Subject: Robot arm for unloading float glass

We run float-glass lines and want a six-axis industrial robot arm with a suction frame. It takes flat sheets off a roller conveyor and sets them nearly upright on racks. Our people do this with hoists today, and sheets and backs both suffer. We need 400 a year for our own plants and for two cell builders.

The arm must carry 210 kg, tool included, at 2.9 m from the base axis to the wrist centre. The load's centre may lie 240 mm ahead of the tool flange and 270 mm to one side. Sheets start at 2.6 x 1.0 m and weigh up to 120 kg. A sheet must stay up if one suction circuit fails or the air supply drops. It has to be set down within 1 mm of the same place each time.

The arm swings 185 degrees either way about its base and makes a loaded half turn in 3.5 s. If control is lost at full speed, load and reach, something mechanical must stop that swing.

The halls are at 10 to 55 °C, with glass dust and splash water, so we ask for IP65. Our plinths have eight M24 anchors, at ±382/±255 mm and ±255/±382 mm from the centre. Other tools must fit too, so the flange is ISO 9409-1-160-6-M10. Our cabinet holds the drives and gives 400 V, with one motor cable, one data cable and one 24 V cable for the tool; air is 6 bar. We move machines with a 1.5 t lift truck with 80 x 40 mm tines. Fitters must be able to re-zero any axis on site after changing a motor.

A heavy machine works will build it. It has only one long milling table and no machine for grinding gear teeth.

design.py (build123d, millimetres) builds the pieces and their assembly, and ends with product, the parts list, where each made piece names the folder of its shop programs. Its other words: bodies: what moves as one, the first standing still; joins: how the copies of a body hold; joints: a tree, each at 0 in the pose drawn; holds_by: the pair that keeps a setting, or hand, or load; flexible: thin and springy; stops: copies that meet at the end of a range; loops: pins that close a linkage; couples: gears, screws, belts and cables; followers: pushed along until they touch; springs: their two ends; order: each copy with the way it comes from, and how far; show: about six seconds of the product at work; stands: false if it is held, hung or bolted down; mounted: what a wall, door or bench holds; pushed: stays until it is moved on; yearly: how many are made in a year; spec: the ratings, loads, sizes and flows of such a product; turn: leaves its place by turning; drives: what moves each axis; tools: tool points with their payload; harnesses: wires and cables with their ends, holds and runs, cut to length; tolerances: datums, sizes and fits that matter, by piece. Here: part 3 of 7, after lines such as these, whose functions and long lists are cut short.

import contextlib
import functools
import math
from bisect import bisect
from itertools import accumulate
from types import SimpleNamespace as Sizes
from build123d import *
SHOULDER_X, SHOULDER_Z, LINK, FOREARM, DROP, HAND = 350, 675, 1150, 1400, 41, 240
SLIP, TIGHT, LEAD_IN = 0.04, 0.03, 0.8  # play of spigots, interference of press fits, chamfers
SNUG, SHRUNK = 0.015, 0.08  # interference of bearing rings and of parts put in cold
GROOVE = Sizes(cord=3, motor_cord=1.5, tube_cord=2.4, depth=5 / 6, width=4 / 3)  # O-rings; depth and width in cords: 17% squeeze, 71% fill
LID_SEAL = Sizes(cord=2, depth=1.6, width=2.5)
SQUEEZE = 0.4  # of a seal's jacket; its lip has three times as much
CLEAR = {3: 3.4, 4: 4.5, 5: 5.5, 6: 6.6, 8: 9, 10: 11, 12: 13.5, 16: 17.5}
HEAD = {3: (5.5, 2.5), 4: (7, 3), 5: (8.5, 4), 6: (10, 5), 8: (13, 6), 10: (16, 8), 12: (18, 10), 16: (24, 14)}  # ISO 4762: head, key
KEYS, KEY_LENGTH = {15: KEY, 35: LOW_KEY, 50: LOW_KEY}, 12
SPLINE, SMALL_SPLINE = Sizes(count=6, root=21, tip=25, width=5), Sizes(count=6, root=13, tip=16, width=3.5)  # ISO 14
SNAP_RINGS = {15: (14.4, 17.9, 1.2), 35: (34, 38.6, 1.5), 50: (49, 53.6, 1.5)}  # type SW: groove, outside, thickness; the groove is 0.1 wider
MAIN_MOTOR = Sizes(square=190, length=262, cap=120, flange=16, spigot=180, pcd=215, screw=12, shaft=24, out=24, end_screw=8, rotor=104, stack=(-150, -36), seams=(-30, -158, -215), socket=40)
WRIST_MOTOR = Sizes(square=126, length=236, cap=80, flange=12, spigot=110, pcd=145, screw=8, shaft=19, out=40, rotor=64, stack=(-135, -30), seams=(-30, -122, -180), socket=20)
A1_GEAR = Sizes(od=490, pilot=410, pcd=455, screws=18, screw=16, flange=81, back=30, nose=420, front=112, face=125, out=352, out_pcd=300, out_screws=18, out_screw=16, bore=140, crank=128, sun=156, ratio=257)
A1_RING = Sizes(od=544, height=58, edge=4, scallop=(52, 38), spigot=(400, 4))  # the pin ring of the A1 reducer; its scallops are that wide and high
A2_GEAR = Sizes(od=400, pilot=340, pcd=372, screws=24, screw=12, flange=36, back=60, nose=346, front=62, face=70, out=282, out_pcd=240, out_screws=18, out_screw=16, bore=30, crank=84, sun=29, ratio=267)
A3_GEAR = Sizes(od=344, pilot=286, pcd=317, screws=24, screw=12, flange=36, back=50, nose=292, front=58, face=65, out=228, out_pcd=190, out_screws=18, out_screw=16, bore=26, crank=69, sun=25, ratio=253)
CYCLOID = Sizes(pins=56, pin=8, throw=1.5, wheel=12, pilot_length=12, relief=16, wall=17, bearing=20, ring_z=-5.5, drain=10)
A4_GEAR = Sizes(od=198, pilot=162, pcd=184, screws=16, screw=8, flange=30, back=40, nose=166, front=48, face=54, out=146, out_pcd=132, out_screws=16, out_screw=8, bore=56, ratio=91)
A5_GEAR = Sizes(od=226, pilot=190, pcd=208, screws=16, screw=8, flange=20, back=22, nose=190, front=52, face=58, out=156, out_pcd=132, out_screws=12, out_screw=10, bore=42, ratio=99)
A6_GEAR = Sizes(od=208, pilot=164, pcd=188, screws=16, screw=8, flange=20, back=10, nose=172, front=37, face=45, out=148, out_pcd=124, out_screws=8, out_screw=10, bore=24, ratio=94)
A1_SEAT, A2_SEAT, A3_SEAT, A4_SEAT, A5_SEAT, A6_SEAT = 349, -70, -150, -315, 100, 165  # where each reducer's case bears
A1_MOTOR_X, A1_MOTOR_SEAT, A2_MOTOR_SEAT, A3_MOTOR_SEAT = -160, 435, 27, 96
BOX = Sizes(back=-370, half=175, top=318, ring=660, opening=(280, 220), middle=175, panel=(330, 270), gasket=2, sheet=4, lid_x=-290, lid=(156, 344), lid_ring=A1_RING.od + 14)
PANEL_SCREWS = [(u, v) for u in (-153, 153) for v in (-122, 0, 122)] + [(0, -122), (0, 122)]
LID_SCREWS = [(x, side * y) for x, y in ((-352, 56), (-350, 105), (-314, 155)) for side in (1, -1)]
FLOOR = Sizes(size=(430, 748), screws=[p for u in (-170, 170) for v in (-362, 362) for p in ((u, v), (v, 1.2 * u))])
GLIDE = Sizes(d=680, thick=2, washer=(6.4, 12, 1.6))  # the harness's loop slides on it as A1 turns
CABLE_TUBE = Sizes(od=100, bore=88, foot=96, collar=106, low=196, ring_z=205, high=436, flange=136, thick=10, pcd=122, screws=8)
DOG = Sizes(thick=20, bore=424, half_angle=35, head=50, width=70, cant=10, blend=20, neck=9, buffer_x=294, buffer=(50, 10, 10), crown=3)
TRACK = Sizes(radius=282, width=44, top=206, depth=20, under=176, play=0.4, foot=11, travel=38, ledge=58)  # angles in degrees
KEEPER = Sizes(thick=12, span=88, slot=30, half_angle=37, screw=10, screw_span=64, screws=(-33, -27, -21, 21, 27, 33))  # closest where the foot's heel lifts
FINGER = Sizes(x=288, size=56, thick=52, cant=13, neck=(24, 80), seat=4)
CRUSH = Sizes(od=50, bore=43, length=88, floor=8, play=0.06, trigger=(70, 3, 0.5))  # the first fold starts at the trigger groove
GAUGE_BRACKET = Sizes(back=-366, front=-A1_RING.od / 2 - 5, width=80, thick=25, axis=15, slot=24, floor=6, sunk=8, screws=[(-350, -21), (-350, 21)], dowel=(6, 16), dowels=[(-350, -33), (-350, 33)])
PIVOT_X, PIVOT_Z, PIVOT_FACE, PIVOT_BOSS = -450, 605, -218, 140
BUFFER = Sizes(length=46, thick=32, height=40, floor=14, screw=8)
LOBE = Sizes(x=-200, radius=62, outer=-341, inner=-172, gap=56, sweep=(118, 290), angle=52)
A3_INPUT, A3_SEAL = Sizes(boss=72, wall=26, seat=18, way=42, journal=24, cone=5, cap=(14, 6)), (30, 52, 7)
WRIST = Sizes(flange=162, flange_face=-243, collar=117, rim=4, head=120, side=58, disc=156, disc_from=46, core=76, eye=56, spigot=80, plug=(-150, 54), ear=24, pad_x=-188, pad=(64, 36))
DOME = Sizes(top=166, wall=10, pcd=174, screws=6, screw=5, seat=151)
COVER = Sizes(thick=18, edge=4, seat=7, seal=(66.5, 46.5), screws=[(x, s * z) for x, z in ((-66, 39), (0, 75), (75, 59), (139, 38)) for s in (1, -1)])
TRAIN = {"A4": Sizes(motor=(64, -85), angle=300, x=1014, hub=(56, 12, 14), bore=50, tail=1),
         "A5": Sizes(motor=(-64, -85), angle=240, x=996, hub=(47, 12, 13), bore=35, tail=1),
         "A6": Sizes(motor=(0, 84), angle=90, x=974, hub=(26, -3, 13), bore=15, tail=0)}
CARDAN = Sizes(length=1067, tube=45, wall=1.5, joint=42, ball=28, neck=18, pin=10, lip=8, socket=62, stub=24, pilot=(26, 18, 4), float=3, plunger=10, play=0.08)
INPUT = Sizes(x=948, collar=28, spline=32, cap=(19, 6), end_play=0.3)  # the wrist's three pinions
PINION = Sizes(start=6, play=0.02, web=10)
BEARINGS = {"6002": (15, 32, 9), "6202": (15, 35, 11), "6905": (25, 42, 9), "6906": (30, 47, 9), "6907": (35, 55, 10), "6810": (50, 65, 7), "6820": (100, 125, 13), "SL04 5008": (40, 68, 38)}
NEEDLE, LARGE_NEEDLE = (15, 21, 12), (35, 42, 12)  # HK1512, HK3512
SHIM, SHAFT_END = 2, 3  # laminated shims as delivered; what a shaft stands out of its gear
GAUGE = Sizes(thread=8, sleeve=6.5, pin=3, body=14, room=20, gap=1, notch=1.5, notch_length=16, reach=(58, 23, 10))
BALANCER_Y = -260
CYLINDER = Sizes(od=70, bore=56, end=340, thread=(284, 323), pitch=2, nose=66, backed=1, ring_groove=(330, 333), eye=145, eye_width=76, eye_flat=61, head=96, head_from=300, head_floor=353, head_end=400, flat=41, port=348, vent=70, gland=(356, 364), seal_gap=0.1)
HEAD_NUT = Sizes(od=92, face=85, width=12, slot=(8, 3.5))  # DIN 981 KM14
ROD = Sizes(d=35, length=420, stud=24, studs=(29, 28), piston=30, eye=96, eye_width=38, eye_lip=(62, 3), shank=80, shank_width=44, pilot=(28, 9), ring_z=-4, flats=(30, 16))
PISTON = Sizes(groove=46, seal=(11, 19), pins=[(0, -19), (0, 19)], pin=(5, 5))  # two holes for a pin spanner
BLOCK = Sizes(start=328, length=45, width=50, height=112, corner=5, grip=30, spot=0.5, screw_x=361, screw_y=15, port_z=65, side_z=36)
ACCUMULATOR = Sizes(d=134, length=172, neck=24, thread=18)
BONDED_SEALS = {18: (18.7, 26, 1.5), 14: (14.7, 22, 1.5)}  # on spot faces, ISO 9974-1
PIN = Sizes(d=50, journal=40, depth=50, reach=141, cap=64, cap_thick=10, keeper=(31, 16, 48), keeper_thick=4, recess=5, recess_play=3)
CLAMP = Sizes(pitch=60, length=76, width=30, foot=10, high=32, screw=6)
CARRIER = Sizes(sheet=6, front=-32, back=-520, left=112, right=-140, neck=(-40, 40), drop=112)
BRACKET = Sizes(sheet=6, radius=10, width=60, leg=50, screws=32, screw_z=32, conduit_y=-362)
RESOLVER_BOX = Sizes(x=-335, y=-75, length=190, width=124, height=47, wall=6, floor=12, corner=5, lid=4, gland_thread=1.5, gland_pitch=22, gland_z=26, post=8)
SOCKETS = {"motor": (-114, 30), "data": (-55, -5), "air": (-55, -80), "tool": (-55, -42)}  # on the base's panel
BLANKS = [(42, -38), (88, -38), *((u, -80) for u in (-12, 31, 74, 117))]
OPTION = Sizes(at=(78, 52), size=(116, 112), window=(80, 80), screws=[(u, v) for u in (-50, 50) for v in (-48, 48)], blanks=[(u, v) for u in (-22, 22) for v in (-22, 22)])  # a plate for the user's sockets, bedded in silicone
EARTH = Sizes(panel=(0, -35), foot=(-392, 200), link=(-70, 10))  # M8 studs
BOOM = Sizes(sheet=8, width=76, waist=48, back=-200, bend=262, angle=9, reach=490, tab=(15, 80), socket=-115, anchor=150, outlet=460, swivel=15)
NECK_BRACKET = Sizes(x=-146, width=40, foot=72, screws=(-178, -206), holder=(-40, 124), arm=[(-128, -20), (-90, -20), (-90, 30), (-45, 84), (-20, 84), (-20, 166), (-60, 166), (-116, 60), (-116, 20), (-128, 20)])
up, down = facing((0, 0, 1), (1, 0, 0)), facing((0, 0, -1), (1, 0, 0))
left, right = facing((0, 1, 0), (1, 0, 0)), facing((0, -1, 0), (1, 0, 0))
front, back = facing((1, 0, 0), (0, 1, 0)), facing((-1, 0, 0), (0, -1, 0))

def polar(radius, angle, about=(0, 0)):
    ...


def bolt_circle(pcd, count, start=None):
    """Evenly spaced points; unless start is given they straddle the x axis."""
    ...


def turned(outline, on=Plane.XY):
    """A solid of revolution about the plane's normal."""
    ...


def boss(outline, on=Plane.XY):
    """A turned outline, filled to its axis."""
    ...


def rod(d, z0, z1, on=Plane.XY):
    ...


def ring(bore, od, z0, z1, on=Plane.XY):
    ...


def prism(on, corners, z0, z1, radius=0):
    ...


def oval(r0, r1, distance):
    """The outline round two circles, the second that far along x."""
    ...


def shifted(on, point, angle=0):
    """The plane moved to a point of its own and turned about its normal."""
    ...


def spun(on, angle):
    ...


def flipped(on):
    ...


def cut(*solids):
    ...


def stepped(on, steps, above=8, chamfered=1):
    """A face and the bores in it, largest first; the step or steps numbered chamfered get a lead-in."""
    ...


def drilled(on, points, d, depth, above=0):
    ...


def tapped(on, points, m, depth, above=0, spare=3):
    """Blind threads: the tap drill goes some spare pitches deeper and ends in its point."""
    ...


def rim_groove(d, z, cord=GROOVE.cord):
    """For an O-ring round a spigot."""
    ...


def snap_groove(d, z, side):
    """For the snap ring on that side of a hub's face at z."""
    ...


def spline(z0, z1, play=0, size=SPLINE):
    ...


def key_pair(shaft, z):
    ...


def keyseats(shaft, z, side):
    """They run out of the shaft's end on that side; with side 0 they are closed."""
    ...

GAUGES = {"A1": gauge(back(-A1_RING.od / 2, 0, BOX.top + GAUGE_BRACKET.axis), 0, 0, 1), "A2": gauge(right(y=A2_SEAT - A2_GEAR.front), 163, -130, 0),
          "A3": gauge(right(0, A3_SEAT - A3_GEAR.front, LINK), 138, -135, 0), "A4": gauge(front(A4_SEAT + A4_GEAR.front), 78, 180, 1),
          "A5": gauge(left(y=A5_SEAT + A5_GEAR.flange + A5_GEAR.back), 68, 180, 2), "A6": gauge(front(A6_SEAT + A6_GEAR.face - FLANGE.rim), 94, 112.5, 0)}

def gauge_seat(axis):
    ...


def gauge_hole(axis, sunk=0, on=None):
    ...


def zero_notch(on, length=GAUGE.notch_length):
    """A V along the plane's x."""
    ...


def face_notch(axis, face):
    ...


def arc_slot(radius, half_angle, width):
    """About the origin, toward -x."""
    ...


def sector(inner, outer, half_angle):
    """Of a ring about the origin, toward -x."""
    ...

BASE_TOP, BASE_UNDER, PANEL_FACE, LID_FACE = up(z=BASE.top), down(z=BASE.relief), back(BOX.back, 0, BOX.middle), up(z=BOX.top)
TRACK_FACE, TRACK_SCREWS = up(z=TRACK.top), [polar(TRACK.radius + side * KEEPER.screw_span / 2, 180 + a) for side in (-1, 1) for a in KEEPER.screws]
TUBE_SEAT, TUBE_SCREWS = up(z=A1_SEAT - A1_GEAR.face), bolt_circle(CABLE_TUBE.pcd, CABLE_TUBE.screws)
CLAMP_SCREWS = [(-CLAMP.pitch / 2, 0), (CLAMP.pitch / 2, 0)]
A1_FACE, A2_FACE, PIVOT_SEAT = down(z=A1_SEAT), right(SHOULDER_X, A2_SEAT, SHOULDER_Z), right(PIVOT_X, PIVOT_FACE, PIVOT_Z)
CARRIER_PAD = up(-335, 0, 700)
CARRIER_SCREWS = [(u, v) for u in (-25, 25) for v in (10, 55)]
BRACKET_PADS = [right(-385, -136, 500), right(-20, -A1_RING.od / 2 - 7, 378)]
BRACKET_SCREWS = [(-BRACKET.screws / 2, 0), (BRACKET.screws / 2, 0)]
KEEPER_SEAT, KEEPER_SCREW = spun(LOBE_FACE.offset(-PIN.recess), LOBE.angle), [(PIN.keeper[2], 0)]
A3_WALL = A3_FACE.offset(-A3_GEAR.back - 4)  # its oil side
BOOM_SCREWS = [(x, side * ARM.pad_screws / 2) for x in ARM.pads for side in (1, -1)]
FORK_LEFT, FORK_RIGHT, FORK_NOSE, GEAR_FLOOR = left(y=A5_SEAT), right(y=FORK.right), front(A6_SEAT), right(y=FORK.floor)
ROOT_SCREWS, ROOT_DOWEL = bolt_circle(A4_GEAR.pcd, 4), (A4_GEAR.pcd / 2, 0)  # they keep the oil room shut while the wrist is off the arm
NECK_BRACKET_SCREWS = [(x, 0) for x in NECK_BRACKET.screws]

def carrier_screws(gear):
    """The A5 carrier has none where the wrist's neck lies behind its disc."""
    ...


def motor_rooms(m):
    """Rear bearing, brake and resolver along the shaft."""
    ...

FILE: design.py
def make_motor_rotor(m):
    (z0, z1), (bearing, _, resolver) = m.stack, motor_rooms(m)
    with BuildPart() as rotor:
        add(boss([(m.shaft, resolver[0]), (m.shaft, bearing[1]), (m.shaft + 8, bearing[1]), (m.shaft + 8, z0), (m.rotor, z0), (m.rotor, z1), (m.shaft + 8, z1), (m.shaft + 8, -16), (m.shaft, -16),
                  (m.shaft, -3), (m.shaft + 6, -3), (m.shaft + 6, PINION.start)]))
        add(spline(PINION.start, m.out))
        if m is MAIN_MOTOR:
            drilled(up(z=m.out), [(0, 0)], m.end_screw, 2 * m.end_screw + 2)
    return rotor.part


def make_motor_bearing(m):
    return ring(m.shaft + 0.06, m.shaft + 28, 0, 12)


def make_motor_brake(m):
    return ring(m.shaft + 1, m.cap + 10, *motor_rooms(m)[1])


def make_motor_resolver(m):
    return ring(m.shaft + 1, 52, *motor_rooms(m)[2])


# ================================================================ bought cycloidal reducers: the case bears on z = 0, the output looks along +z
def stack(gear):
    """Pin circle and the levels of the rear flange, the two discs and the output flange."""
    length, z = gear.back + gear.face, -gear.back + CYCLOID.wheel + 2
    disc = round(0.16 * length)
    first = z + CYCLOID.bearing + 2
    return Sizes(pins=gear.pilot - 2 * CYCLOID.wall, rear=(z, first - 1), disc=disc, discs=(first, first + disc + 1), output=first + 2 * disc + 2,
                 cam=round(0.5 * gear.crank / 2) * 2 - 8 * (gear is A1_GEAR), post=round(0.6 * gear.crank) - 10 * (gear is A1_GEAR))


def carrier_ring(gear):
    """Bore of the O-ring in the output face, inside the screws."""
    return gear.out_pcd - 33


def carrier_groove(gear):
    mean, width = carrier_ring(gear) + GROOVE.cord, GROOVE.width * GROOVE.cord
    cut(ring(mean - width, mean + width, gear.face - GROOVE.depth * GROOVE.cord, gear.face))


def oil_ports(gear):
    """Each between two screws: the drain at the lowest point; on a level axis also the filler at the top, and the level plug, which leaves a fifth of the room to the air."""
    return [Plane((*polar(gear.nose / 2 - 0.5, angle), gear.front - 14), x_dir=(0, 0, 1), z_dir=(*polar(1, angle), 0)) for angle in ((100,) if gear is A1_GEAR else (-90, 90, 150))]


def make_reducer_case(gear):
    s, rear = stack(gear), gear.pilot - CYCLOID.relief
    with BuildPart() as case:
        add(turned([(s.pins + 8, -gear.back), (rear, -gear.back), (rear, -CYCLOID.pilot_length), (gear.pilot - 2, -CYCLOID.pilot_length), (gear.pilot - SLIP, 1 - CYCLOID.pilot_length), (gear.pilot - SLIP, 0),
                    (gear.od - 3, 0), (gear.od, 1.5), (gear.od, gear.flange), (gear.nose, gear.flange), (gear.nose, gear.front), (s.pins, gear.front), (s.pins, s.rear[0]), (s.pins + 8, s.rear[0])]))
        with BuildSketch(up(z=s.discs[0])), Locations(bolt_circle(s.pins, CYCLOID.pins, 0)):
            Circle(CYCLOID.pin / 2)
        extrude(amount=2 * s.disc + 1)
        drilled(up(z=gear.flange), bolt_circle(gear.pcd, gear.screws), CLEAR[gear.screw], gear.flange)
        if gear is not A1_GEAR:
            with BuildSketch(up(z=gear.flange)), PolarLocations(gear.od / 2, gear.screws):
                RectangleRounded(20, 16, 6)
            extrude(amount=-16, mode=Mode.SUBTRACT)
            face_notch("A2" if gear is A2_GEAR else "A3", up(z=gear.front))
        rim_groove(gear.pilot, CYCLOID.ring_z)
        for port in oil_ports(gear):
            stepped(port, [(14.5, 0), (CYCLOID.drain, -10), (6, (s.pins - gear.nose) / 2 - 1)], above=2, chamfered=None)
    return case.part


def a1_case_joint():
    """All that lies on the output side of the spigoted joint between the two rings of the A1 case."""
    (d, length), z = A1_RING.spigot, A1_RING.height
    return boss([(d, z + length), (d, z), (A1_RING.od, z), (A1_RING.od, A1_GEAR.face)])


def make_a1_pin_ring():
    """The scalloped ring under the turret."""
    r, (width, high) = A1_RING, A1_RING.scallop
    with BuildPart() as scallop:
        with BuildSketch(Plane.XZ):
            SlotOverall(2 * high, width, rotation=90)
            split(bisect_by=Plane.YZ)
        revolve(axis=Axis.Z)
    with BuildPart() as case:
        add(make_reducer_case(A1_GEAR))
        cut(a1_case_joint())
        add(turned([(A1_GEAR.od - 6, 0), (r.od - 2, 0), (r.od, 1), (r.od, r.height - r.edge), (r.od - 2 * r.edge, r.height), (A1_GEAR.od - 6, r.height)]))
        with Locations((0, 0, r.height)), PolarLocations(r.od / 2 + 1, A1_GEAR.screws):
            add(scallop.part, mode=Mode.SUBTRACT)
        zero_notch(spun(back(-r.od / 2, 0, A1_SEAT - GAUGES["A1"].face.origin.Z), 90))
    return case.part


def make_a1_bearing_ring():
    """Carries the output bearing and the seal; the case screws draw it against the pin ring."""
    with BuildPart() as case:
        add(make_reducer_case(A1_GEAR))
        add(a1_case_joint(), mode=Mode.INTERSECT)
    return case.part


def make_reducer_carrier(gear):
    s = stack(gear)
    race = s.pins - 2 * CYCLOID.bearing
    with BuildPart() as carrier:
        add(turned([(gear.bore, s.output), (race, s.output), (race, s.output + CYCLOID.bearing), (gear.out - SLIP, s.output + CYCLOID.bearing), (gear.out - SLIP, gear.face - 1), (gear.out - 2, gear.face), (gear.bore, gear.face)]))
        add(ring(gear.bore, race, *s.rear))
        with BuildSketch(up(z=s.rear[1])), Locations(bolt_circle(2 * gear.crank, 3)):
            Circle(s.post / 2)
        extrude(amount=s.output - s.rear[1])
        drilled(up(z=s.output + 12), bolt_circle(2 * gear.crank, 3, 0), s.cam - 10, gear.back + gear.face)
        drilled(up(z=gear.face), carrier_screws(gear), gear.out_screw, 32)
        carrier_groove(gear)
    return carrier.part


def make_reducer_crank(gear):
    """With its spur wheel, whose teeth are left plain"""
    s = stack(gear)
    with BuildPart() as crank:
        add(rod(2 * gear.crank - gear.sun - 1, -gear.back, CYCLOID.wheel - gear.back))
        add(rod(s.cam - 10.06, -gear.back, s.output + 12))
        for z, way in zip(s.discs, (1, -1)):
            add(rod(s.cam - 0.06, z, z + s.disc, up(y=way * CYCLOID.throw)))
    return crank.part


def make_reducer_disc(gear):
    """As it lies when the cranks throw it along +y; the second disc is the same, turned over."""
    s, n, e = stack(gear), CYCLOID.pins, CYCLOID.throw
    points = []
    for k in range(12 * (n - 1)):
        t = 2 * math.pi * k / (12 * (n - 1))
        path = complex(*polar(s.pins / 2, math.degrees(t))) - complex(*polar(e, math.degrees(n * t)))
        normal = complex(*polar(s.pins / 2, math.degrees(t))) - complex(*polar(e * n, math.degrees(n * t)))
        point = 1j * (path - (CYCLOID.pin / 2 + 0.25) * normal / abs(normal))
        points.append((point.real, point.imag))
    lobes = Wire([Edge.make_three_point_arc(*(points[(k + j) % len(points)] for j in (0, step // 2, step))) for start in range(-2, len(points) - 2, 12) for k, step in ((start, 4), (start + 4, 8))])
    with BuildPart() as disc:
        with BuildSketch():
            add(Face(lobes))
            Circle(gear.bore / 2 + e + 1, mode=Mode.SUBTRACT)
            with Locations(bolt_circle(2 * gear.crank, 3, 0)):
                Circle(s.cam / 2, mode=Mode.SUBTRACT)
            with Locations(bolt_circle(2 * gear.crank, 3)):
                Circle(s.post / 2 + e + 1, mode=Mode.SUBTRACT)
        extrude(amount=s.disc)
    return disc.part


def make_main_bearing(gear):
    return ring(stack(gear).pins - 2 * CYCLOID.bearing + 0.06, stack(gear).pins, 0, CYCLOID.bearing)


def make_output_seal(gear):
    return make_lip_seal(gear.out, stack(gear).pins, 10)


A1_WHEEL = (-A1_GEAR.back - 16, -A1_GEAR.back - 2)  # the centre gear's large wheel
A1_PINION, A1_FIRST_STAGE = 40, 7


CENTRE_BEARINGS = (A1_WHEEL[0], stack(A1_GEAR).rear[0] - 1 - BEARINGS["6820"][2])


def make_centre_gear():
    """Supplied with the reducer; its teeth are left plain"""
    d, (bore, seat, width), (z0, z1), z2 = 2 * abs(A1_MOTOR_X) - A1_PINION - 1, BEARINGS["6820"], A1_WHEEL, stack(A1_GEAR).rear[0] - 1
    seat -= TIGHT
    return turned([(seat, z0), (d, z0), (d, z1), (A1_GEAR.sun, z1), (A1_GEAR.sun, z2), (A1_GEAR.bore - 1, z2), (A1_GEAR.bore - 1, z2 + 6), (seat, z2 + 6),
                   (seat, z2 - width), (bore + 18, z2 - width), (bore + 18, z0 + width), (seat, z0 + width)])


def make_input_pinion(d, length):
    """Supplied with the reducer; z runs from the motor's flange. Its teeth are left plain"""
    m = MAIN_MOTOR
    with BuildPart() as pinion:
        add(boss([(42, PINION.start), (42, m.out + 5.5), (d, m.out + 5.5), (d, length - 1), (d - 2, length)]))
        cut(spline(0, m.out + 0.5, PINION.play), rod(CLEAR[m.end_screw], 0, length), rod(HEAD[m.end_screw][0] + 1, m.out + PINION.web, length))
    return pinion.part


A3_PINION_LENGTH = A3_MOTOR_SEAT - A3_SEAT - A3_GEAR.back + CYCLOID.wheel + 6


def make_a3_pinion():
    """A cap in its tip keeps the oil out of its bore."""
    a, d, end = A3_INPUT, A3_SEAL[0] - SNUG, A3_MOTOR_SEAT - A3_WALL.origin.Y
    with BuildPart() as pinion:
        add(make_input_pinion(A3_GEAR.sun, A3_PINION_LENGTH))
        add(turned([(A3_GEAR.sun - 1, end - a.journal - a.cone), (d, end - a.journal), (d, end - 1), (A3_GEAR.sun - 1, end + a.cone - 1)]))
    return pinion.part


def make_wrist_reducer_case(gear):
    """With its pins, main bearings and seals"""
    race = gear.out - 16 * (gear is not A5_GEAR)
    with BuildPart() as case:
        add(turned([(race + 0.06, -gear.back), (gear.pilot - 2, -gear.back), (gear.pilot - SLIP, 1 - gear.back), (gear.pilot - SLIP, 0), (gear.od - 2, 0), (gear.od, 1), (gear.od, gear.flange), (gear.nose - SLIP, gear.flange),
                    (gear.nose - SLIP, gear.front - 1), (gear.nose - 2, gear.front), (gear.out + 0.06, gear.front), (gear.out + 0.06, 24), (gear.out + 8, 24), (gear.out + 8, 4), (race + 0.06, 4)]))
        drilled(up(z=gear.flange), bolt_circle(gear.pcd, gear.screws), CLEAR[gear.screw], gear.flange)
        if gear is A5_GEAR:
            drilled(down(z=-gear.back), bolt_circle(DOME.pcd, DOME.screws), DOME.screw, 14)
        else:
            rim_groove(gear.pilot, CYCLOID.ring_z)
        if gear is A4_GEAR:
            cut(ring(gear.pilot - 10, gear.pilot, -gear.back, -gear.back / 2))
            drilled(up(z=gear.flange), ROOT_SCREWS, CLEAR[6], gear.flange)
            face_notch("A4", up(z=gear.front))
        if gear is A6_GEAR:
            drilled(up(z=gear.flange), [GAUGES["A6"].at], CLEAR[8], gear.flange)
    return case.part


def make_wrist_reducer_carrier(gear):
    """With its cranks and discs"""
    race = gear.out - 16 * (gear is not A5_GEAR)
    with BuildPart() as carrier:
        add(turned([(gear.bore, -gear.back), (race - SLIP, -gear.back), (race - SLIP, 4.05), (gear.out + 7, 4.05), (gear.out + 7, 23.95), (gear.out - SLIP, 23.95), (gear.out - SLIP, gear.face - 1), (gear.out - 2, gear.face),
                    (gear.bore, gear.face), (gear.bore, 12.05), (gear.bore + 14, 12.05), (gear.bore + 14, -0.05), (gear.bore, -0.05)]))
        if gear is A5_GEAR:
            add(turned([(gear.bore, gear.face), (WRIST.spigot - SLIP, gear.face), (WRIST.spigot - SLIP, gear.face + 5), (WRIST.spigot - 2, gear.face + 6), (gear.bore, gear.face + 6)]))
            drilled(down(z=-gear.back), carrier_screws(gear), CLEAR[gear.out_screw], gear.back + gear.face)
            drilled(down(z=-gear.back), carrier_screws(gear), 18, 14)
            face_notch("A5", down(z=-gear.back))
        else:
            drilled(up(z=gear.face), carrier_screws(gear), gear.out_screw, 21)
        if gear is not A6_GEAR:
            carrier_groove(gear)
    return carrier.part


A4_WHEEL_Z = TRAIN["A4"].x - FOREARM - A4_SEAT
A4_BEARING_Z = A4_WHEEL_Z + TRAIN["A4"].hub[2]
A4_NEEDLE_Z = A4_BEARING_Z + BEARINGS["6810"][2]
A4_KEY_Z = A4_WHEEL_Z + KEY_LENGTH / 2 + 0.5


def make_a4_input():
    """The reducer's hollow input: its tail runs in the root's wall, and carries the A4 wheel. The A5 shaft's needle bearing goes in from the front, clear of the keys."""
    d, tail, z, end = A4_GEAR.bore - 0.06, TRAIN["A4"].bore, A4_NEEDLE_Z, A4_WHEEL_Z - SHAFT_END
    (_, seat, width), bore = LARGE_NEEDLE, TRAIN["A5"].bore + 1
    with BuildPart() as shaft:
        add(turned([(bore, end), (tail - 0.8, end), (tail, end + LEAD_IN), (tail, z), (d, z), (d, 0), (A4_GEAR.bore + 13, 0), (A4_GEAR.bore + 13, 12), (d, 12), (d, 50), (seat + 1, 50),
                    (seat + 1, z + width + 1), (seat, z + width), (seat, z), (bore, z)]))
        snap_groove(tail, A4_WHEEL_Z, -1)
        keyseats(tail, A4_KEY_Z, -1)
    return shaft.part


def make_bevel_input(gear, bevel, apex, way):
    """A reducer's input shaft, which reaches along way to its bevel gear, apex away from the case's seat."""
    d, shoulder, end = gear.bore - 0.06, way * (apex - bevel.back), way * (apex - bevel.web)
    with BuildPart() as shaft:
        add(rod(d, -way * (gear.back if way > 0 else 36), shoulder))
        add(rod(gear.bore + 13, 0, 12))
        add(boss([(bevel.bore, shoulder), (bevel.bore, end + way * (SHAFT_END - LEAD_IN)), (bevel.bore - 0.8, end + way * SHAFT_END)]))
        snap_groove(bevel.bore, end, way)
        add(key_pair(bevel.bore, (shoulder + end) / 2))
    return shaft.part


# ================================================================ bought cardan shafts; each cross with its needle cups is a ball with two pins
def cardan_yoke(length):
    """About the joint's centre; its hub lies toward -z."""
    c = CARDAN
    with BuildPart() as yoke:
        add(boss([(c.joint - 4, -length), (c.joint, 2 - length), (c.joint, c.lip)]))
        Sphere(c.ball / 2 + 0.06, mode=Mode.SUBTRACT)
        with BuildSketch(Plane.YZ):
            SlotOverall(c.pin + 2.4, c.pin + 0.08, rotation=90)
        extrude(amount=c.joint, both=True, mode=Mode.SUBTRACT)
    return yoke.part


def make_cardan_socket():
    """Slides on the motor's spline; its sprung plunger bears on the shaft's end and takes up the end play."""
    length, shaft_end = CARDAN.socket - PINION.start - CARDAN.float, WRIST_MOTOR.out - CARDAN.socket
    with BuildPart() as socket:
        add(cardan_yoke(length))
        cut(spline(-length, shaft_end + CARDAN.float, PINION.play))
        add(rod(CARDAN.plunger, shaft_end, shaft_end + CARDAN.float))
    return socket.part


def make_cardan_stub():
    """Plugs into the pinion's spline, up to its shoulder. Its point finds the mouth from 7.5 off, and its pilot straightens the joint before the splines meet."""
    d, z, (pilot, cone, tip) = SMALL_SPLINE.root - 2 * CARDAN.play, -CARDAN.stub - INPUT.spline, CARDAN.pilot
    with BuildPart() as stub:
        add(cardan_yoke(CARDAN.stub))
        add(spline(-CARDAN.stub - INPUT.spline, -CARDAN.stub, -CARDAN.play, SMALL_SPLINE))
        add(boss([(d, z), (d, z - pilot), (tip, z - pilot - cone)]))
    return stub.part


def make_cardan_tube():
    c = CARDAN
    end = [(c.neck, 0), (c.neck, c.lip + 3), (c.joint, c.lip + 5), (c.joint, 30), (c.tube, 32)]
    with BuildPart() as tube:
        add(boss(end + [(d, c.length - z) for d, z in end[::-1]]))
        with Locations((0, 0, 0), (0, 0, c.length)):
            Sphere(c.ball / 2)
            Cylinder(c.pin / 2, c.joint - 3, rotation=(0, 90, 0))
    return tube.part


# ================================================================ standard parts
@functools.cache
def make_screw(m, length):
    """ISO 4762"""
    head, key = HEAD[m]
    with BuildPart() as screw:
        add(boss([(m - 1.2, -length), (m, 0.6 - length), (m, 0), (head, 0), (head, 0.9 * m), (0.88 * head, m)]))
        with BuildSketch(up(z=m)):
            RegularPolygon(key / 2, 6, major_radius=False)
        extrude(amount=-0.55 * m, mode=Mode.SUBTRACT)
    return screw.part


def make_bearing_ring(name, outer):
    """The row of balls is a ridge on the inner ring"""
    bore, od, width = BEARINGS[name]
    land, row, gap, seat = bore + 0.32 * (od - bore), bore + 0.76 * (od - bore), 0.03 * outer, od if outer else bore
    z0, z1 = width / 4 - gap, 3 * width / 4 + gap
    side = [(row, 0), (row, 0.4), (land, 0.4)] if outer else [(land, 0)]
    return turned([(seat, 0), *((d + 2 * gap, z) for d, z in (*side, (land, z0), (row, z0), (row, z1), (land, z1), *((d, width - z) for d, z in side[::-1]))), (seat, width)])


def make_washer(bore, od, thick):
    return ring(bore, od, 0, thick)


def make_snap_ring(shaft):
    groove, od, thick = SNAP_RINGS[shaft]
    with BuildPart() as snap_ring:
        with BuildSketch():
            Circle(od / 2)
            Circle(groove / 2, mode=Mode.SUBTRACT)
            Rectangle(od, 2, align=(Align.MAX, Align.CENTER), mode=Mode.SUBTRACT)
        extrude(amount=thick)
    return snap_ring.part


def make_nut(m, flats, height):
    with BuildPart() as nut:
        with BuildSketch():
            RegularPolygon(flats / 2, 6, major_radius=False)
            Circle(m / 2, mode=Mode.SUBTRACT)
        extrude(amount=height)
    return nut.part


def make_key(size):
    with BuildPart() as key:
        Box(KEY_LENGTH, size.width, size.height, align=(Align.CENTER, Align.CENTER, Align.MIN))
    return key.part


# ================================================================ counterbalance
EYE_BEARING = BEARINGS["SL04 5008"]
EYE_SEAT = EYE_BEARING[1] - TIGHT
BARREL_VENT = right(0, -CYLINDER.od / 2, CYLINDER.vent)  # lets the room behind the piston breathe


def make_cylinder_eye():
    """Also the barrel's end cap: the barrel is welded to its flat."""
    seat, width, od, half = EYE_SEAT, EYE_BEARING[2], CYLINDER.eye, CYLINDER.eye_width / 2
    with BuildPart() as eye:
        add(turned([(seat - 8, -half), (od - 4, -half), (od, 2 - half), (od, half - 2), (od - 4, half), (seat + 2, half), (seat, half - 1), (seat, -width / 2), (seat - 8, -width / 2)]))
        cut(rod(200, 0, 20, front(CYLINDER.eye_flat)))
    return eye.part


def make_cylinder_barrel():
    od, z0, z1 = CYLINDER.od, CYLINDER.eye_flat, CYLINDER.end
    (relief, tip), nose = CYLINDER.thread, CYLINDER.nose - SLIP
    with BuildPart() as barrel:
        add(turned([(CYLINDER.bore, z0), (od - 4, z0), (od, z0 + 2), (od, relief - 5), (od - 3, relief - 5), (od - 3, relief), (od, relief), (od, tip - 2), (nose, tip),
                    (nose, z1 - 3), (nose - 1.6, z1), (CYLINDER.bore + 2, z1), (CYLINDER.bore, z1 - 2)]))
        drilled(BARREL_VENT, [(0, 0)], 5, 8)
    return barrel.part


ROD_SEAL, ROD_BUSH, PISTON_SEAL = (ROD.d, 45, 7), (ROD.d + 0.06, 39, 30), (PISTON.groove, CYLINDER.bore, 7)
BLOCK_SCREWS = [(BLOCK.screw_x, side * BLOCK.screw_y) for side in (1, -1)]
# spot face and thread: for the accumulator, for the gauge or the filling valve, and for a bursting disc
BLOCK_PORTS = [(back(BLOCK.start + BLOCK.spot, 0, BLOCK.port_z), ACCUMULATOR.thread),
               *((face(CYLINDER.port - 2, side * (BLOCK.width / 2 - BLOCK.spot), BLOCK.side_z), 14) for face, side in ((right, -1), (left, 1)))]
ROD_FLATS = [Plane((0, side * ROD.flats[0] / 2, ROD.length - 14), x_dir=(0, 0, 1), z_dir=(0, side, 0)) for side in (1, -1)]


def make_cylinder_head():
    c, floor, (z0, z1), land = CYLINDER, CYLINDER.head_floor, CYLINDER.gland, ROD.d + 2 * CYLINDER.seal_gap
    tip, groove, (g0, g1) = c.thread[1], c.nose + 2 * LID_SEAL.depth, c.ring_groove
    with BuildPart() as head:
        add(turned([(c.od + 2, c.head_from), (c.head - 6, c.head_from), (c.head, c.head_from + 3), (c.head, 374), (c.head - 8, 378), (62, 378), (62, c.head_end - 1), (60, c.head_end), (ROD_BUSH[1] + 1, c.head_end),
                    (ROD_BUSH[1], c.head_end - 0.5), (ROD_BUSH[1], c.head_end - ROD_BUSH[2]), (land, c.head_end - ROD_BUSH[2]), (land, z1), (ROD_SEAL[1], z1), (ROD_SEAL[1], z0), (land, z0), (land, floor),
                    (c.bore + 2, floor), (c.bore + 2, c.end + c.backed), (c.nose, c.end + c.backed), (c.nose, g1), (groove, g1), (groove, g0), (c.nose, g0), (c.nose, tip + 5), (c.nose + 2, tip + 4),
                    (c.od + 1, tip + 4), (c.od + 1, tip - 1), (c.od, tip - 1), (c.od, c.head_from + 1)], front()))
        for on in (up(z=c.flat), down(z=-c.flat)):
            cut(rod(900, 0, 20, on))
            drilled(on, [(c.port, 0)], 6, 16)
            tapped(on, BLOCK_SCREWS, 6, 13)
    return head.part


def make_head_nut():
    n, (width, depth) = HEAD_NUT, HEAD_NUT.slot
    with BuildPart() as nut:
        add(turned([(CYLINDER.od, 0), (n.face, 0), (n.od, 2), (n.od, n.width), (CYLINDER.od, n.width)]))
        with BuildSketch(), PolarLocations(n.od / 2, 4, 45):
            Rectangle(2 * depth, width)
        extrude(amount=n.width, mode=Mode.SUBTRACT)
    return nut.part

def make_accumulator_block():
    """Stands on a flat of the cylinder head and leads the oil to an accumulator."""
    x, middle = CYLINDER.port, BLOCK.start + BLOCK.length / 2
    with BuildPart() as block:
        with BuildSketch(), Locations((middle, 0)):
            RectangleRounded(BLOCK.length, BLOCK.width, BLOCK.corner)
        extrude(amount=BLOCK.height)
        drilled(down(), [(x, 0)], 8, BLOCK.port_z - 2)
        drilled(down(), [(x, 0)], 13, 1.6)
        for on, m in BLOCK_PORTS:
            drilled(on, [(0, 0)], BONDED_SEALS[m][1] + 3, 0, above=1)
            tapped(on, [(0, 0)], m, 15, spare=3 if m == ACCUMULATOR.thread else 5)
        drilled(up(z=BLOCK.height), BLOCK_SCREWS, CLEAR[6], BLOCK.height)
        drilled(up(z=BLOCK.height), BLOCK_SCREWS, 11, BLOCK.height - BLOCK.grip)
    return block.part


def make_piston_rod():
    """From the piston's seat on z = 0 to the eye's. An O-ring on the pilot keeps the oil from the piston's thread."""
    m, end, (near, far), (pilot, length) = ROD.stud, ROD.length, ROD.studs, ROD.pilot
    with BuildPart() as piston_rod:
        add(boss([(m - 3, -near), (m, 1.5 - near), (m, -length - 3), (m - 2.4, -length - 3), (m - 2.4, -length), (pilot - 1, -length), (pilot - SLIP, 1 - length), (pilot - SLIP, 0), (ROD.d - 2, 0), (ROD.d, 3),
                  (ROD.d, end - 3), (ROD.d - 2, end), (m - 2.4, end), (m - 2.4, end + 4), (m, end + 4), (m, end + far - 1.5), (m - 3, end + far)]))
        rim_groove(pilot, ROD.ring_z, LID_SEAL.cord)
        with BuildSketch(*ROD_FLATS):
            Rectangle(ROD.flats[1], ROD.d)
        extrude(amount=ROD.d, mode=Mode.SUBTRACT)
    return piston_rod.part


def make_piston():
    """Its bronze lands guide it, and leave the seal a gap of 0.04."""
    od, t, (z0, z1), (pilot, length) = CYLINDER.bore - 0.08, ROD.piston, PISTON.seal, ROD.pilot
    with BuildPart() as piston:
        add(turned([(ROD.stud, 0), (od - 2, 0), (od, 1), (od, z0), (PISTON.groove, z0), (PISTON.groove, z1), (od, z1), (od, t - 1), (od - 2, t),
                    (pilot + 1, t), (pilot, t - 1), (pilot, t - length - 1), (ROD.stud, t - length - 1)]))
        drilled(down(), PISTON.pins, *PISTON.pin)
    return piston.part


ROD_EYE_MOUTH, ROD_EYE_WIDTH = down(z=-ROD.eye_width / 2), ROD.eye_width + ROD.eye_lip[1]


def make_rod_eye():
    """The bearing is pressed in against the lip."""
    with BuildPart() as eye:
        with BuildSketch(flipped(ROD_EYE_MOUTH)) as outline:
            Circle(ROD.eye / 2)
            with Locations((-ROD.shank / 2, 0)):
                Rectangle(ROD.shank, ROD.shank_width)
            fillet([v for v in outline.vertices() if -ROD.shank + 1 < v.X < 0], 20)
        extrude(amount=ROD_EYE_WIDTH)
        stepped(ROD_EYE_MOUTH, [(EYE_SEAT, ROD.eye_lip[1] - ROD_EYE_WIDTH), (ROD.eye_lip[0], -ROD_EYE_WIDTH)], above=0, chamfered=0)
        tapped(back(-ROD.shank), [(0, 0)], ROD.stud, 31)
    return eye.part


def make_pivot_pin():
    """From the bearing's middle, z toward the robot's right."""
    half, d, z0 = EYE_BEARING[2] / 2, PIN.d + SHRUNK, BALANCER_Y - PIVOT_FACE - PIN.depth
    with BuildPart() as pin:
        add(boss([(d - 2, z0), (d, z0 + 3), (d, -half - 1), (48, -half), (PIN.journal + SNUG, -half), (PIN.journal + SNUG, half - 1.5), (PIN.journal - 2, half - 0.5)]))
        tapped(up(z=half - 0.5), [(0, 0)], 12, 24)
    return pin.part


def make_pivot_cap():
    half = EYE_BEARING[2] / 2
    with BuildPart() as cap:
        add(turned([(CLEAR[12], half), (48, half), (48, half + 2), (PIN.cap, half + 2), (PIN.cap, half + PIN.cap_thick - 1), (PIN.cap - 2, half + PIN.cap_thick), (CLEAR[12], half + PIN.cap_thick)]))
    return cap.part


def make_eye_pin():
    """Its head is pressed into the link; its journal, g6, slides through the inner ring, which lies between its shoulder and the spacer."""
    half, d, z0, z1 = EYE_BEARING[2] / 2, PIN.d + TIGHT, BALANCER_Y - LOBE.outer - PIN.reach, BALANCER_Y - LOBE.outer - PIN.recess
    with BuildPart() as pin:
        add(boss([(PIN.journal - 2, z0), (PIN.journal - SNUG, z0 + 3), (PIN.journal - SNUG, half), (48, half), (d, half + 3), (d, z1 - 1), (d - 2, z1)]))
        tapped(up(z=z1), [(0, 0)], 12, 24)  # for the puller
    return pin.part


def make_pin_keeper():
    """Covers the eye pin's head, in a recess that keeps it from turning."""
    with BuildPart() as plate:
        extrude(oval(*PIN.keeper), amount=PIN.keeper_thick, dir=(0, 0, 1))
        drilled(up(z=PIN.keeper_thick), KEEPER_SCREW, CLEAR[8], PIN.keeper_thick)
    return plate.part


def make_accumulator():
    a = ACCUMULATOR
    with BuildPart() as shell:
        with BuildSketch(Plane.XZ):
            with BuildLine():
                z0, z1, r = a.neck, a.neck + a.length, a.d / 2
                Polyline((14, z1), (14, z1 + 12), (0, z1 + 12), (0, -12), (a.thread / 2, -12), (a.thread / 2, 0), (20, 0), (20, z0))
                RadiusArc((20, z0), (r, z0 + 68), -73)
                Line((r, z0 + 68), (r, z1 - 68))
                RadiusArc((r, z1 - 68), (14, z1), -71)
            make_face()
        revolve(axis=Axis.Z)
        cut(boss([(8, -12), (8, z0 + 12), (80, z0 + 24), (a.d - 16, z0 + 64), (a.d - 16, z1 - 64), (76, z1 - 24), (20, z1 - 12)]))
    return shell.part


def make_pressure_gauge():
    return boss([(14, -12), (14, 0), (22, 0), (22, 14), (58, 14), (63, 18), (63, 42), (57, 42), (57, 40)])


def make_filling_valve():
    return boss([(14, -12), (14, 0), (22, 0), (22, 9), (14, 9), (14, 16), (19, 16), (19, 32)])


def make_bursting_disc():
    return boss([(14, -12), (14, 0), (22, 0), (22, 10), (16, 12), (16, 18), (8, 18), (8, 14)])


def make_u_cup(bore, od, width):
    """Its heel and back-up ring on z = 0, its lips toward the oil."""
    mean = (bore + od) / 2
    return turned([(bore, 0), (od, 0), (od, width / 2), (od + 3 * SQUEEZE, width - 1), (od - 1, width), (mean + 2, width), (mean, width / 2), (mean - 2, width), (bore + 1, width), (bore - 3 * SQUEEZE, width - 1), (bore, width / 2)])


def make_breather():
    return boss([(5, -5), (5, 0), (9, 0), (9, 3), (7, 5)])


def make_bellows(length):
    folds = 16
    outside = [(50 + 14 * (k % 2), length * k / (2 * folds)) for k in range(2 * folds + 1)]
    return turned([(ROD.d + 1, 0), *outside, (ROD.d + 1, length), (ROD.d + 1, length - 3), *((d - 5, z) for d, z in outside[-2:0:-1]), (ROD.d + 1, 3)])


def make_o_ring(bore, cord):
    return Solid.make_torus((bore + cord) / 2, cord / 2)


def make_lip_seal(bore, od, width):
    return turned([(bore - 3 * SQUEEZE, 1), (bore + 3, 0), (bore + 3, width - 2), (od - 4, width - 2), (od - 4, 0), (od + SQUEEZE, 0), (od + SQUEEZE, width), (bore + 1, width)])


def make_inner_seal(bore, od, width):
    return turned([(bore - SQUEEZE, width / 2), (bore + 2, 0), (od + SQUEEZE / 2, 0), (od + SQUEEZE / 2, width), (bore + 2, width)])


# ================================================================ stops, plugs and gauges
def make_round_buffer(d, height):
    return boss([(d, 0), (d, height - 1), (d - 2, height)])


def make_dog_buffer():
    """Crowned, so that it pushes on the crush tube's floor and not on its rim."""
    d, height, stud = DOG.buffer
    with BuildPart() as buffer:
        with BuildSketch(Plane.XZ):
            with BuildLine():
                rim = (d / 2, height - DOG.crown)
                Polyline((0, height), (0, -1.2 * stud), (stud / 2, -1.2 * stud), (stud / 2, 0), (d / 2, 0), rim)
                TangentArc((0, height), rim, tangent=(1, 0))
            make_face()
        revolve(axis=Axis.Z)
    return buffer.part


def make_stop_buffer():
    with BuildPart() as buffer:
        with BuildSketch():
            RectangleRounded(BUFFER.length, BUFFER.thick, 5)
        extrude(amount=BUFFER.height)
        drilled(up(z=BUFFER.floor), [(0, 0)], CLEAR[BUFFER.screw], BUFFER.floor)
        drilled(up(z=BUFFER.height), [(0, 0)], 15, BUFFER.height - BUFFER.floor)
    return buffer.part


DOG_FACE, DOG_HEAD = A1_FACE.offset(A1_GEAR.flange), left(DOG.buffer_x, 0, DOG.thick / 2)
DOG_FLANKS = [Plane((DOG.buffer_x, side * DOG.width / 2, DOG.thick / 2), x_dir=(*polar(1, side * DOG.cant), 0), z_dir=(*polar(1, side * (90 + DOG.cant)), 0)) for side in (1, -1)]
FINGER_Z = DOG_FACE.origin.Z - DOG.thick / 2 - TRACK.top + TRACK.depth  # above the track's floor
FINGER_FLANKS = [Plane((-FINGER.x, side * FINGER.thick / 2, FINGER_Z), x_dir=(*polar(1, -side * FINGER.cant), 0), z_dir=(*polar(1, side * (90 - FINGER.cant)), 0)) for side in (1, -1)]
DOG_SCREWS = [(x, y) for x, y in bolt_circle(A1_GEAR.pcd, A1_GEAR.screws) if x > polar(A1_GEAR.pcd / 2, DOG.half_angle)[0]]


def dog_outline():
    r, slope = DOG.head / 2, math.tan(math.radians(DOG.cant))
    arm = [(0, DOG.width / 2 - r * slope), *((DOG.buffer_x + u, DOG.width / 2 + u * slope) for u in (-r, r))]
    with BuildSketch() as sketch:
        Circle(A1_GEAR.od / 2)
        Polygon((0, 0), polar(A1_GEAR.od, -DOG.half_angle), polar(A1_GEAR.od, DOG.half_angle), align=None, mode=Mode.INTERSECT)
        Polygon(*((x, -y) for x, y in arm), *arm[::-1], align=None)
        Circle(DOG.bore / 2, mode=Mode.SUBTRACT)
        fillet(sketch.vertices().group_by(Axis.X)[-3], DOG.blend)
    return sketch.sketch


def dog_profile():
    """From the side, about the head's middle: the head blends into the plate."""
    with BuildSketch() as sketch:
        Circle(DOG.head / 2)
        Rectangle(DOG.buffer_x / 2, DOG.thick, align=(Align.MAX, Align.CENTER))
        fillet(sketch.vertices().group_by(Axis.X)[1], DOG.neck)
    return sketch.sketch


def make_stop_dog():
    """Clamped under the A1 ring by four of its screws; its round head backs a buffer on each flank."""
    with BuildPart() as dog:
        extrude(dog_outline(), amount=DOG.head, both=True)
        extrude(DOG_HEAD * dog_profile(), amount=A1_GEAR.od / 2, both=True, mode=Mode.INTERSECT)
        drilled(up(z=DOG.thick), DOG_SCREWS, CLEAR[A1_GEAR.screw], DOG.thick)
        for flank in DOG_FLANKS:
            tapped(flank, [(0, 0)], DOG.buffer[2], 15)
    return dog.part


def drag_stop_outlines():
    """Its foot, its neck between the keepers, and its finger, whose flanks aim the crush tubes along the dog's path."""
    with BuildSketch() as neck, Locations((1 - TRACK.radius, 0)):
        Rectangle(*FINGER.neck)
    with BuildSketch() as finger:
        corners = [tuple(shifted(FINGER_FLANKS[0], (side * FINGER.size / 2, 0)).origin)[:2] for side in (1, -1)]
        Polygon(*corners, *((x, -y) for x, y in corners[::-1]), align=None)
        fillet(finger.vertices(), 1)
    return arc_slot(TRACK.radius, TRACK.foot, TRACK.width - TRACK.play), neck.sketch, finger.sketch


def make_drag_stop():
    """z runs from the track's floor."""
    foot, neck, finger = drag_stop_outlines()
    with BuildPart() as stop:
        extrude(foot, amount=TRACK.depth - TRACK.play, dir=(0, 0, 1))
        extrude(neck, amount=FINGER_Z - FINGER.size / 2, dir=(0, 0, 1))
        extrude(Pos(Z=FINGER_Z) * finger, amount=FINGER.size / 2, both=True)
        for flank in FINGER_FLANKS:
            drilled(flank, [(0, 0)], CRUSH.od, FINGER.seat)
    return stop.part


def make_crush_tube():
    """Its open end, on z = 0, sits in the drag stop; the dog's buffer meets its floor."""
    od, end, (z, width, depth) = CRUSH.od - CRUSH.play, CRUSH.length, CRUSH.trigger
    with BuildPart() as tube:
        add(turned([(CRUSH.bore, 0), (od - 1, 0), (od, 0.5), (od, end - 1), (od - 2, end), (0, end), (0, end - CRUSH.floor), (CRUSH.bore, end - CRUSH.floor)]))
        cut(ring(od - 2 * depth, od + 1, z, z + width))
    return tube.part


def keeper(side):
    """Holds the drag stop's foot down in the track, on its inner or its outer side."""
    with BuildPart() as bar:
        extrude(sector(*sorted(TRACK.radius + side * across / 2 for across in (KEEPER.slot, KEEPER.span)), KEEPER.half_angle), amount=KEEPER.thick, dir=(0, 0, 1))
        drilled(up(z=KEEPER.thick), TRACK_SCREWS, CLEAR[KEEPER.screw], KEEPER.thick)
    return bar.part


def make_track_keeper():
    return keeper(1)


def make_inner_track_keeper():
    return keeper(-1)


def make_oil_plug(m, length, collar, thick, key):
    """DIN 908"""
    with BuildPart() as plug:
        add(boss([(m, -length), (m, 0), (collar, 0), (collar, thick)]))
        with BuildSketch(up(z=thick)):
            RegularPolygon(key / 2, 6, major_radius=False)
        extrude(amount=-key, mode=Mode.SUBTRACT)
    return plug.part


def make_gauge_cartridge(reach):
    """With its pin drawn back and its cap on."""
    g = GAUGE
    return boss([(0.6, -reach), (g.pin, 1.5 - reach), (g.pin, 3 - reach), (g.sleeve, 3 - reach), (g.sleeve, -6), (g.thread, -6), (g.thread, 0), (g.body, 0), (g.body, 4), (g.body - 3, 4), (g.body - 3, 5),
                 (g.body, 5), (g.body, 13), (g.body - 2, 14)])


# ================================================================ sheet metal and cable ways
def angle_bracket(reach, leg=BRACKET.leg, width=BRACKET.width):
    """The shelf lies on z = 0 and reaches along +x; the leg rises from x = 0."""
    t = BRACKET.sheet
    with BuildPart() as bracket:
        with BuildSketch(Plane.XZ) as side:
            Polygon((0, 0), (reach, 0), (reach, t), (t, t), (t, leg), (0, leg), align=None)
            fillet(side.vertices().sort_by_distance((t, t))[0], BRACKET.radius)
            fillet(side.vertices().sort_by_distance((0, 0))[0], BRACKET.radius + t)
        extrude(amount=width / 2, both=True)
    return bracket.part


def conduit_bracket(reach, clamp_holes):
    with BuildPart() as bracket:
        add(angle_bracket(reach))
        drilled(front(BRACKET.sheet, 0, BRACKET.screw_z), BRACKET_SCREWS, CLEAR[8], BRACKET.sheet)
        drilled(up(z=BRACKET.sheet), clamp_holes, CLAMP.screw, BRACKET.sheet)
    return bracket.part


BRACKET_REACH = [on.origin.Y - BRACKET.conduit_y for on in BRACKET_PADS]


def make_rear_conduit_bracket():
    return conduit_bracket(BRACKET_REACH[0] + 42, [(BRACKET_REACH[0] + u, 0) for u, _ in CLAMP_SCREWS])


def make_side_conduit_bracket():
    return conduit_bracket(BRACKET_REACH[1] + 42, [(BRACKET_REACH[1] + u, 0) for u, _ in CLAMP_SCREWS])


def gauge_slot():
    """Room for the probe, behind the A1 cartridge's seat."""
    with BuildSketch() as sketch, Locations((gauge_seat("A1").origin.X, 0)):
        RectangleRounded(GAUGE_BRACKET.front - GAUGE_BRACKET.back, GAUGE_BRACKET.slot, 5.5, align=(Align.MAX, Align.CENTER))
    return sketch.sketch


GAUGE_BRACKET_TOP = LID_FACE.offset(GAUGE_BRACKET.thick)


def make_gauge_bracket():
    """Dowelled to the base between the two lids, under all that the column carries past."""
    g = GAUGE_BRACKET
    with BuildPart() as bracket:
        with BuildSketch(GAUGE_BRACKET_TOP), Locations(((g.back + g.front) / 2, 0)):
            Rectangle(g.front - g.back, g.width)
        extrude(amount=-g.thick)
        extrude(GAUGE_BRACKET_TOP * gauge_slot(), amount=g.floor - g.thick, mode=Mode.SUBTRACT)
        drilled(GAUGE_BRACKET_TOP, g.screws, CLEAR[6], g.thick)
        drilled(GAUGE_BRACKET_TOP, g.screws, 11, g.sunk)
        drilled(GAUGE_BRACKET_TOP, g.dowels, g.dowel[0] + SLIP / 2, g.thick)
        gauge_hole("A1")
    return bracket.part


SOCKET_DEPTH = 38  # with its back shell, which leads the cores down to the jackets
MOTOR_SOCKET_SCREWS = [(u, v) for u in (-16, 16) for v in (-65, 65)]
SOCKET_HOLE = 20.5  # for M20 necks
SOCKET_THREADS = {"data": 20, "air": 20, "tool": 20}


def make_connector_panel():
    with BuildPart() as panel:
        with BuildSketch():
            RectangleRounded(*BOX.panel, 8)
            with Locations(SOCKETS["motor"]):
                RectangleRounded(36, 112, 3, mode=Mode.SUBTRACT)
            with Locations(OPTION.at):
                RectangleRounded(*OPTION.window, 5, mode=Mode.SUBTRACT)
        extrude(amount=BOX.sheet)
        top = up(z=BOX.sheet)
        drilled(top, PANEL_SCREWS, CLEAR[6], BOX.sheet)
        drilled(shifted(top, SOCKETS["motor"]), MOTOR_SOCKET_SCREWS, 4, BOX.sheet)
        drilled(shifted(top, OPTION.at), OPTION.screws, 4, BOX.sheet)
        drilled(top, [SOCKETS[k] for k in SOCKET_THREADS] + BLANKS, SOCKET_HOLE, BOX.sheet)
        drilled(top, [EARTH.panel], CLEAR[8], BOX.sheet)
    return panel.part


def make_panel_gasket():
    """Lies between the base and the connector panel."""
    with BuildPart() as gasket:
        with BuildSketch():
            RectangleRounded(*BOX.panel, 8)
            RectangleRounded(*BOX.opening, 20, mode=Mode.SUBTRACT)
        extrude(amount=BOX.gasket)
        drilled(up(z=BOX.gasket), PANEL_SCREWS, CLEAR[6], BOX.gasket)
    return gasket.part


def make_option_plate():
    with BuildPart() as plate:
        with BuildSketch():
            RectangleRounded(*OPTION.size, 8)
        extrude(amount=BOX.sheet)
        drilled(up(z=BOX.sheet), OPTION.screws, CLEAR[4], BOX.sheet)
        drilled(up(z=BOX.sheet), OPTION.blanks, SOCKET_HOLE, BOX.sheet)
    return plate.part


def make_cable_tube():
    """Keeps the harness off the A1 gears and is the axle of the centre gear. The pinion's peak, 870 N m about the flange, lifts a screw with 3.6 of its 13 kN."""
    t, seat, collar = CABLE_TUBE, TUBE_SEAT.origin.Z, A1_SEAT - CENTRE_BEARINGS[1] - BEARINGS["6820"][2]
    with BuildPart() as tube:
        add(turned([(t.bore + 3, t.low), (t.foot - 1.5, t.low), (t.foot - SLIP / 2, t.low + 2), (t.foot - SLIP / 2, seat), (t.flange, seat), (t.flange, seat + t.thick), (t.collar, seat + t.thick), (t.collar, collar),
                    (t.od - SLIP / 2, collar), (t.od - SLIP / 2, t.high - 3), (t.od - 2, t.high), (t.bore + 3, t.high), (t.bore, t.high - 3), (t.bore, t.low + 3)]))
        rim_groove(t.foot, t.ring_z, GROOVE.tube_cord)
        drilled(TUBE_SEAT.offset(t.thick), TUBE_SCREWS, CLEAR[6], t.thick)
    return tube.part


def make_base_lid():
    """One on each side of the gauge bracket; the second is turned over."""
    (length, span), edge = BOX.lid, GAUGE_BRACKET.width / 2 + 1
    with BuildPart() as lid:
        with BuildSketch():
            with Locations((BOX.lid_x, 0)):
                RectangleRounded(length, span, 10)
            with Locations((BOX.lid_x, edge)):
                Rectangle(2 * length, span, align=(Align.CENTER, Align.MAX), mode=Mode.SUBTRACT)
            Circle(BOX.lid_ring / 2, mode=Mode.SUBTRACT)
        extrude(amount=BOX.sheet)
        drilled(up(z=BOX.sheet), LID_SCREWS, CLEAR[6], BOX.sheet)
    return lid.part


def make_base_floor():
    """Closes the cable room, between the foot pads."""
    with BuildPart() as floor:
        with BuildSketch():
            RectangleRounded(*FLOOR.size, 15)
            RectangleRounded(*FLOOR.size, 15, rotation=90)
        extrude(amount=BOX.sheet)
        drilled(up(z=BOX.sheet), FLOOR.screws, CLEAR[6], BOX.sheet)
        drilled(up(z=BOX.sheet), [(0, 0)], 6, BOX.sheet)
    return floor.part


def make_glide_sheet():
    """Held at its middle only, so that it is free to grow."""
    with BuildPart() as sheet:
        with BuildSketch():
            Circle(GLIDE.d / 2)
        extrude(amount=GLIDE.thick)
        drilled(up(z=GLIDE.thick), [(0, 0)], CLEAR[6], GLIDE.thick)
    return sheet.part


CARRIER_CLAMPS = [(-190, 70), (-500, 70)]
CARRIER_CLAMP_DROP = 90
BOX_FEET = [(u, 30) for u in (-55, 55)]
BOX_CORNERS = [(i * (RESOLVER_BOX.length / 2 - 5), j * (RESOLVER_BOX.width / 2 - 5)) for i in (1, -1) for j in (1, -1)]


def make_harness_carrier():
    """Lies on the column's pad, over the A1 motor; its front leg reaches down into the well."""
    c, t = CARRIER, CARRIER.sheet
    y0, y1 = c.neck
    with BuildPart() as carrier:
        with BuildSketch() as plate:
            with BuildLine():
                Polyline((-80, y0), (-200, y0), (-236, c.right), (-434, c.right), (-470, 28), (c.back, 28), (c.back, c.left), (-165, c.left), (-110, y1), (-80, y1), close=True)
            make_face()
            fillet(plate.vertices().filter_by_position(Axis.X, c.back, -90), 10)
        extrude(amount=t, dir=(0, 0, 1))
        add(Pos(c.front, 0, t) * Rot(0, 180, 0) * angle_bracket(c.front + 80, c.drop, y1 - y0))
        top = up(z=t)
        drilled(shifted(top, (CARRIER_PAD.origin.X, 0)), CARRIER_SCREWS, CLEAR[8], t)
        drilled(top, [(x, y + u) for x, y in CARRIER_CLAMPS for u, _ in CLAMP_SCREWS], CLAMP.screw, t)
        drilled(shifted(top, (RESOLVER_BOX.x, RESOLVER_BOX.y)), BOX_FEET, CLEAR[5], t)
        drilled(front(c.front, 0, -CARRIER_CLAMP_DROP), CLAMP_SCREWS, CLAMP.screw, t)
    return carrier.part


BOOM_HOLES = [(x, y + u) for x, y in (BOOM.tab, (BOOM.socket, 0), (BOOM.anchor, 0)) for u, _ in CLAMP_SCREWS]
TIP_HOLES = [polar(u, BOOM.swivel - 90) for u, _ in CLAMP_SCREWS]
BOOM_TIP = Plane(Pos(BOOM.bend, 0, BOOM.sheet) * Rot(0, -BOOM.angle, 0) * Pos(BOOM.outlet, 0, 0))


def make_hose_boom():
    b, t = BOOM, BOOM.sheet
    with BuildPart() as boom:
        with BuildSketch(Plane.XZ) as side:
            tip, knee = polar(b.reach, b.angle, (b.bend, t)), (b.bend + t * math.tan(math.radians(b.angle / 2)), 0)
            Polygon((b.back, 0), knee, polar(t, b.angle - 90, tip), tip, (b.bend, t), (b.back, t), align=None)
            fillet(side.vertices().sort_by_distance((b.bend, t))[0], 1.5 * t)
            fillet(side.vertices().sort_by_distance(knee)[0], 2.5 * t)
        extrude(amount=b.width / 2, both=True)
        for s in (1, -1):
            cut(prism(BOOM_TIP, [(50 - b.outlet, s * b.width / 2), (130 - b.outlet, s * b.waist / 2), (-70, s * b.waist / 2), (-30, s * b.width / 2)], -t, 0))
        with BuildSketch(), Locations(b.tab):
            RectangleRounded(CLAMP.width + 10, CLAMP.length + 20, 5)
        extrude(amount=t)
        drilled(up(z=t), BOOM_SCREWS, CLEAR[8], t)
        drilled(up(z=t), BOOM_HOLES, CLAMP.screw, t)
        drilled(BOOM_TIP, TIP_HOLES, CLAMP.screw, t)
    return boom.part


COVER_FACE = FORK_RIGHT.offset(COVER.thick)
NECK_BRACKET_FACE = COVER_FACE.offset(2 * BRACKET.sheet)
NECK_BRACKET_ARM = Plane((NECK_BRACKET_FACE.origin.Y + WRIST.side, 0, -NECK_BRACKET.x), x_dir=(0, 0, 1), z_dir=(-1, 0, 0))
NECK_BRACKET_HOLES = [(NECK_BRACKET.holder[0], NECK_BRACKET.holder[1] + u) for u, _ in CLAMP_SCREWS]


def make_neck_hose_bracket():
    """Cranked out from the neck, over the oval cover. Its web lies on z = 0, and z is the wrist's x."""
    b, t, out = NECK_BRACKET, BRACKET.sheet, NECK_BRACKET_ARM.origin.X
    with BuildPart() as bracket:
        with BuildSketch(Plane.XZ) as side:
            Polygon((0, -b.foot), (0, t), (out + t, t), (out + t, 4 * t), (out, 4 * t), (out, 0), (-t, 0), (-t, -b.foot), align=None)
            for corner, more in (((-t, 0), 0), ((0, t), t), ((out + t, t), 0), ((out, 0), t)):
                fillet(side.vertices().sort_by_distance(corner)[0], BRACKET.radius + more)
        extrude(amount=b.width / 2, both=True)
        add(prism(NECK_BRACKET_ARM, b.arm, -t, 0, 3))
        drilled(NECK_BRACKET_ARM.offset(out + t), NECK_BRACKET_SCREWS, CLEAR[CLAMP.screw], t)
        drilled(NECK_BRACKET_ARM, NECK_BRACKET_HOLES, CLAMP.screw, t)
    return bracket.part
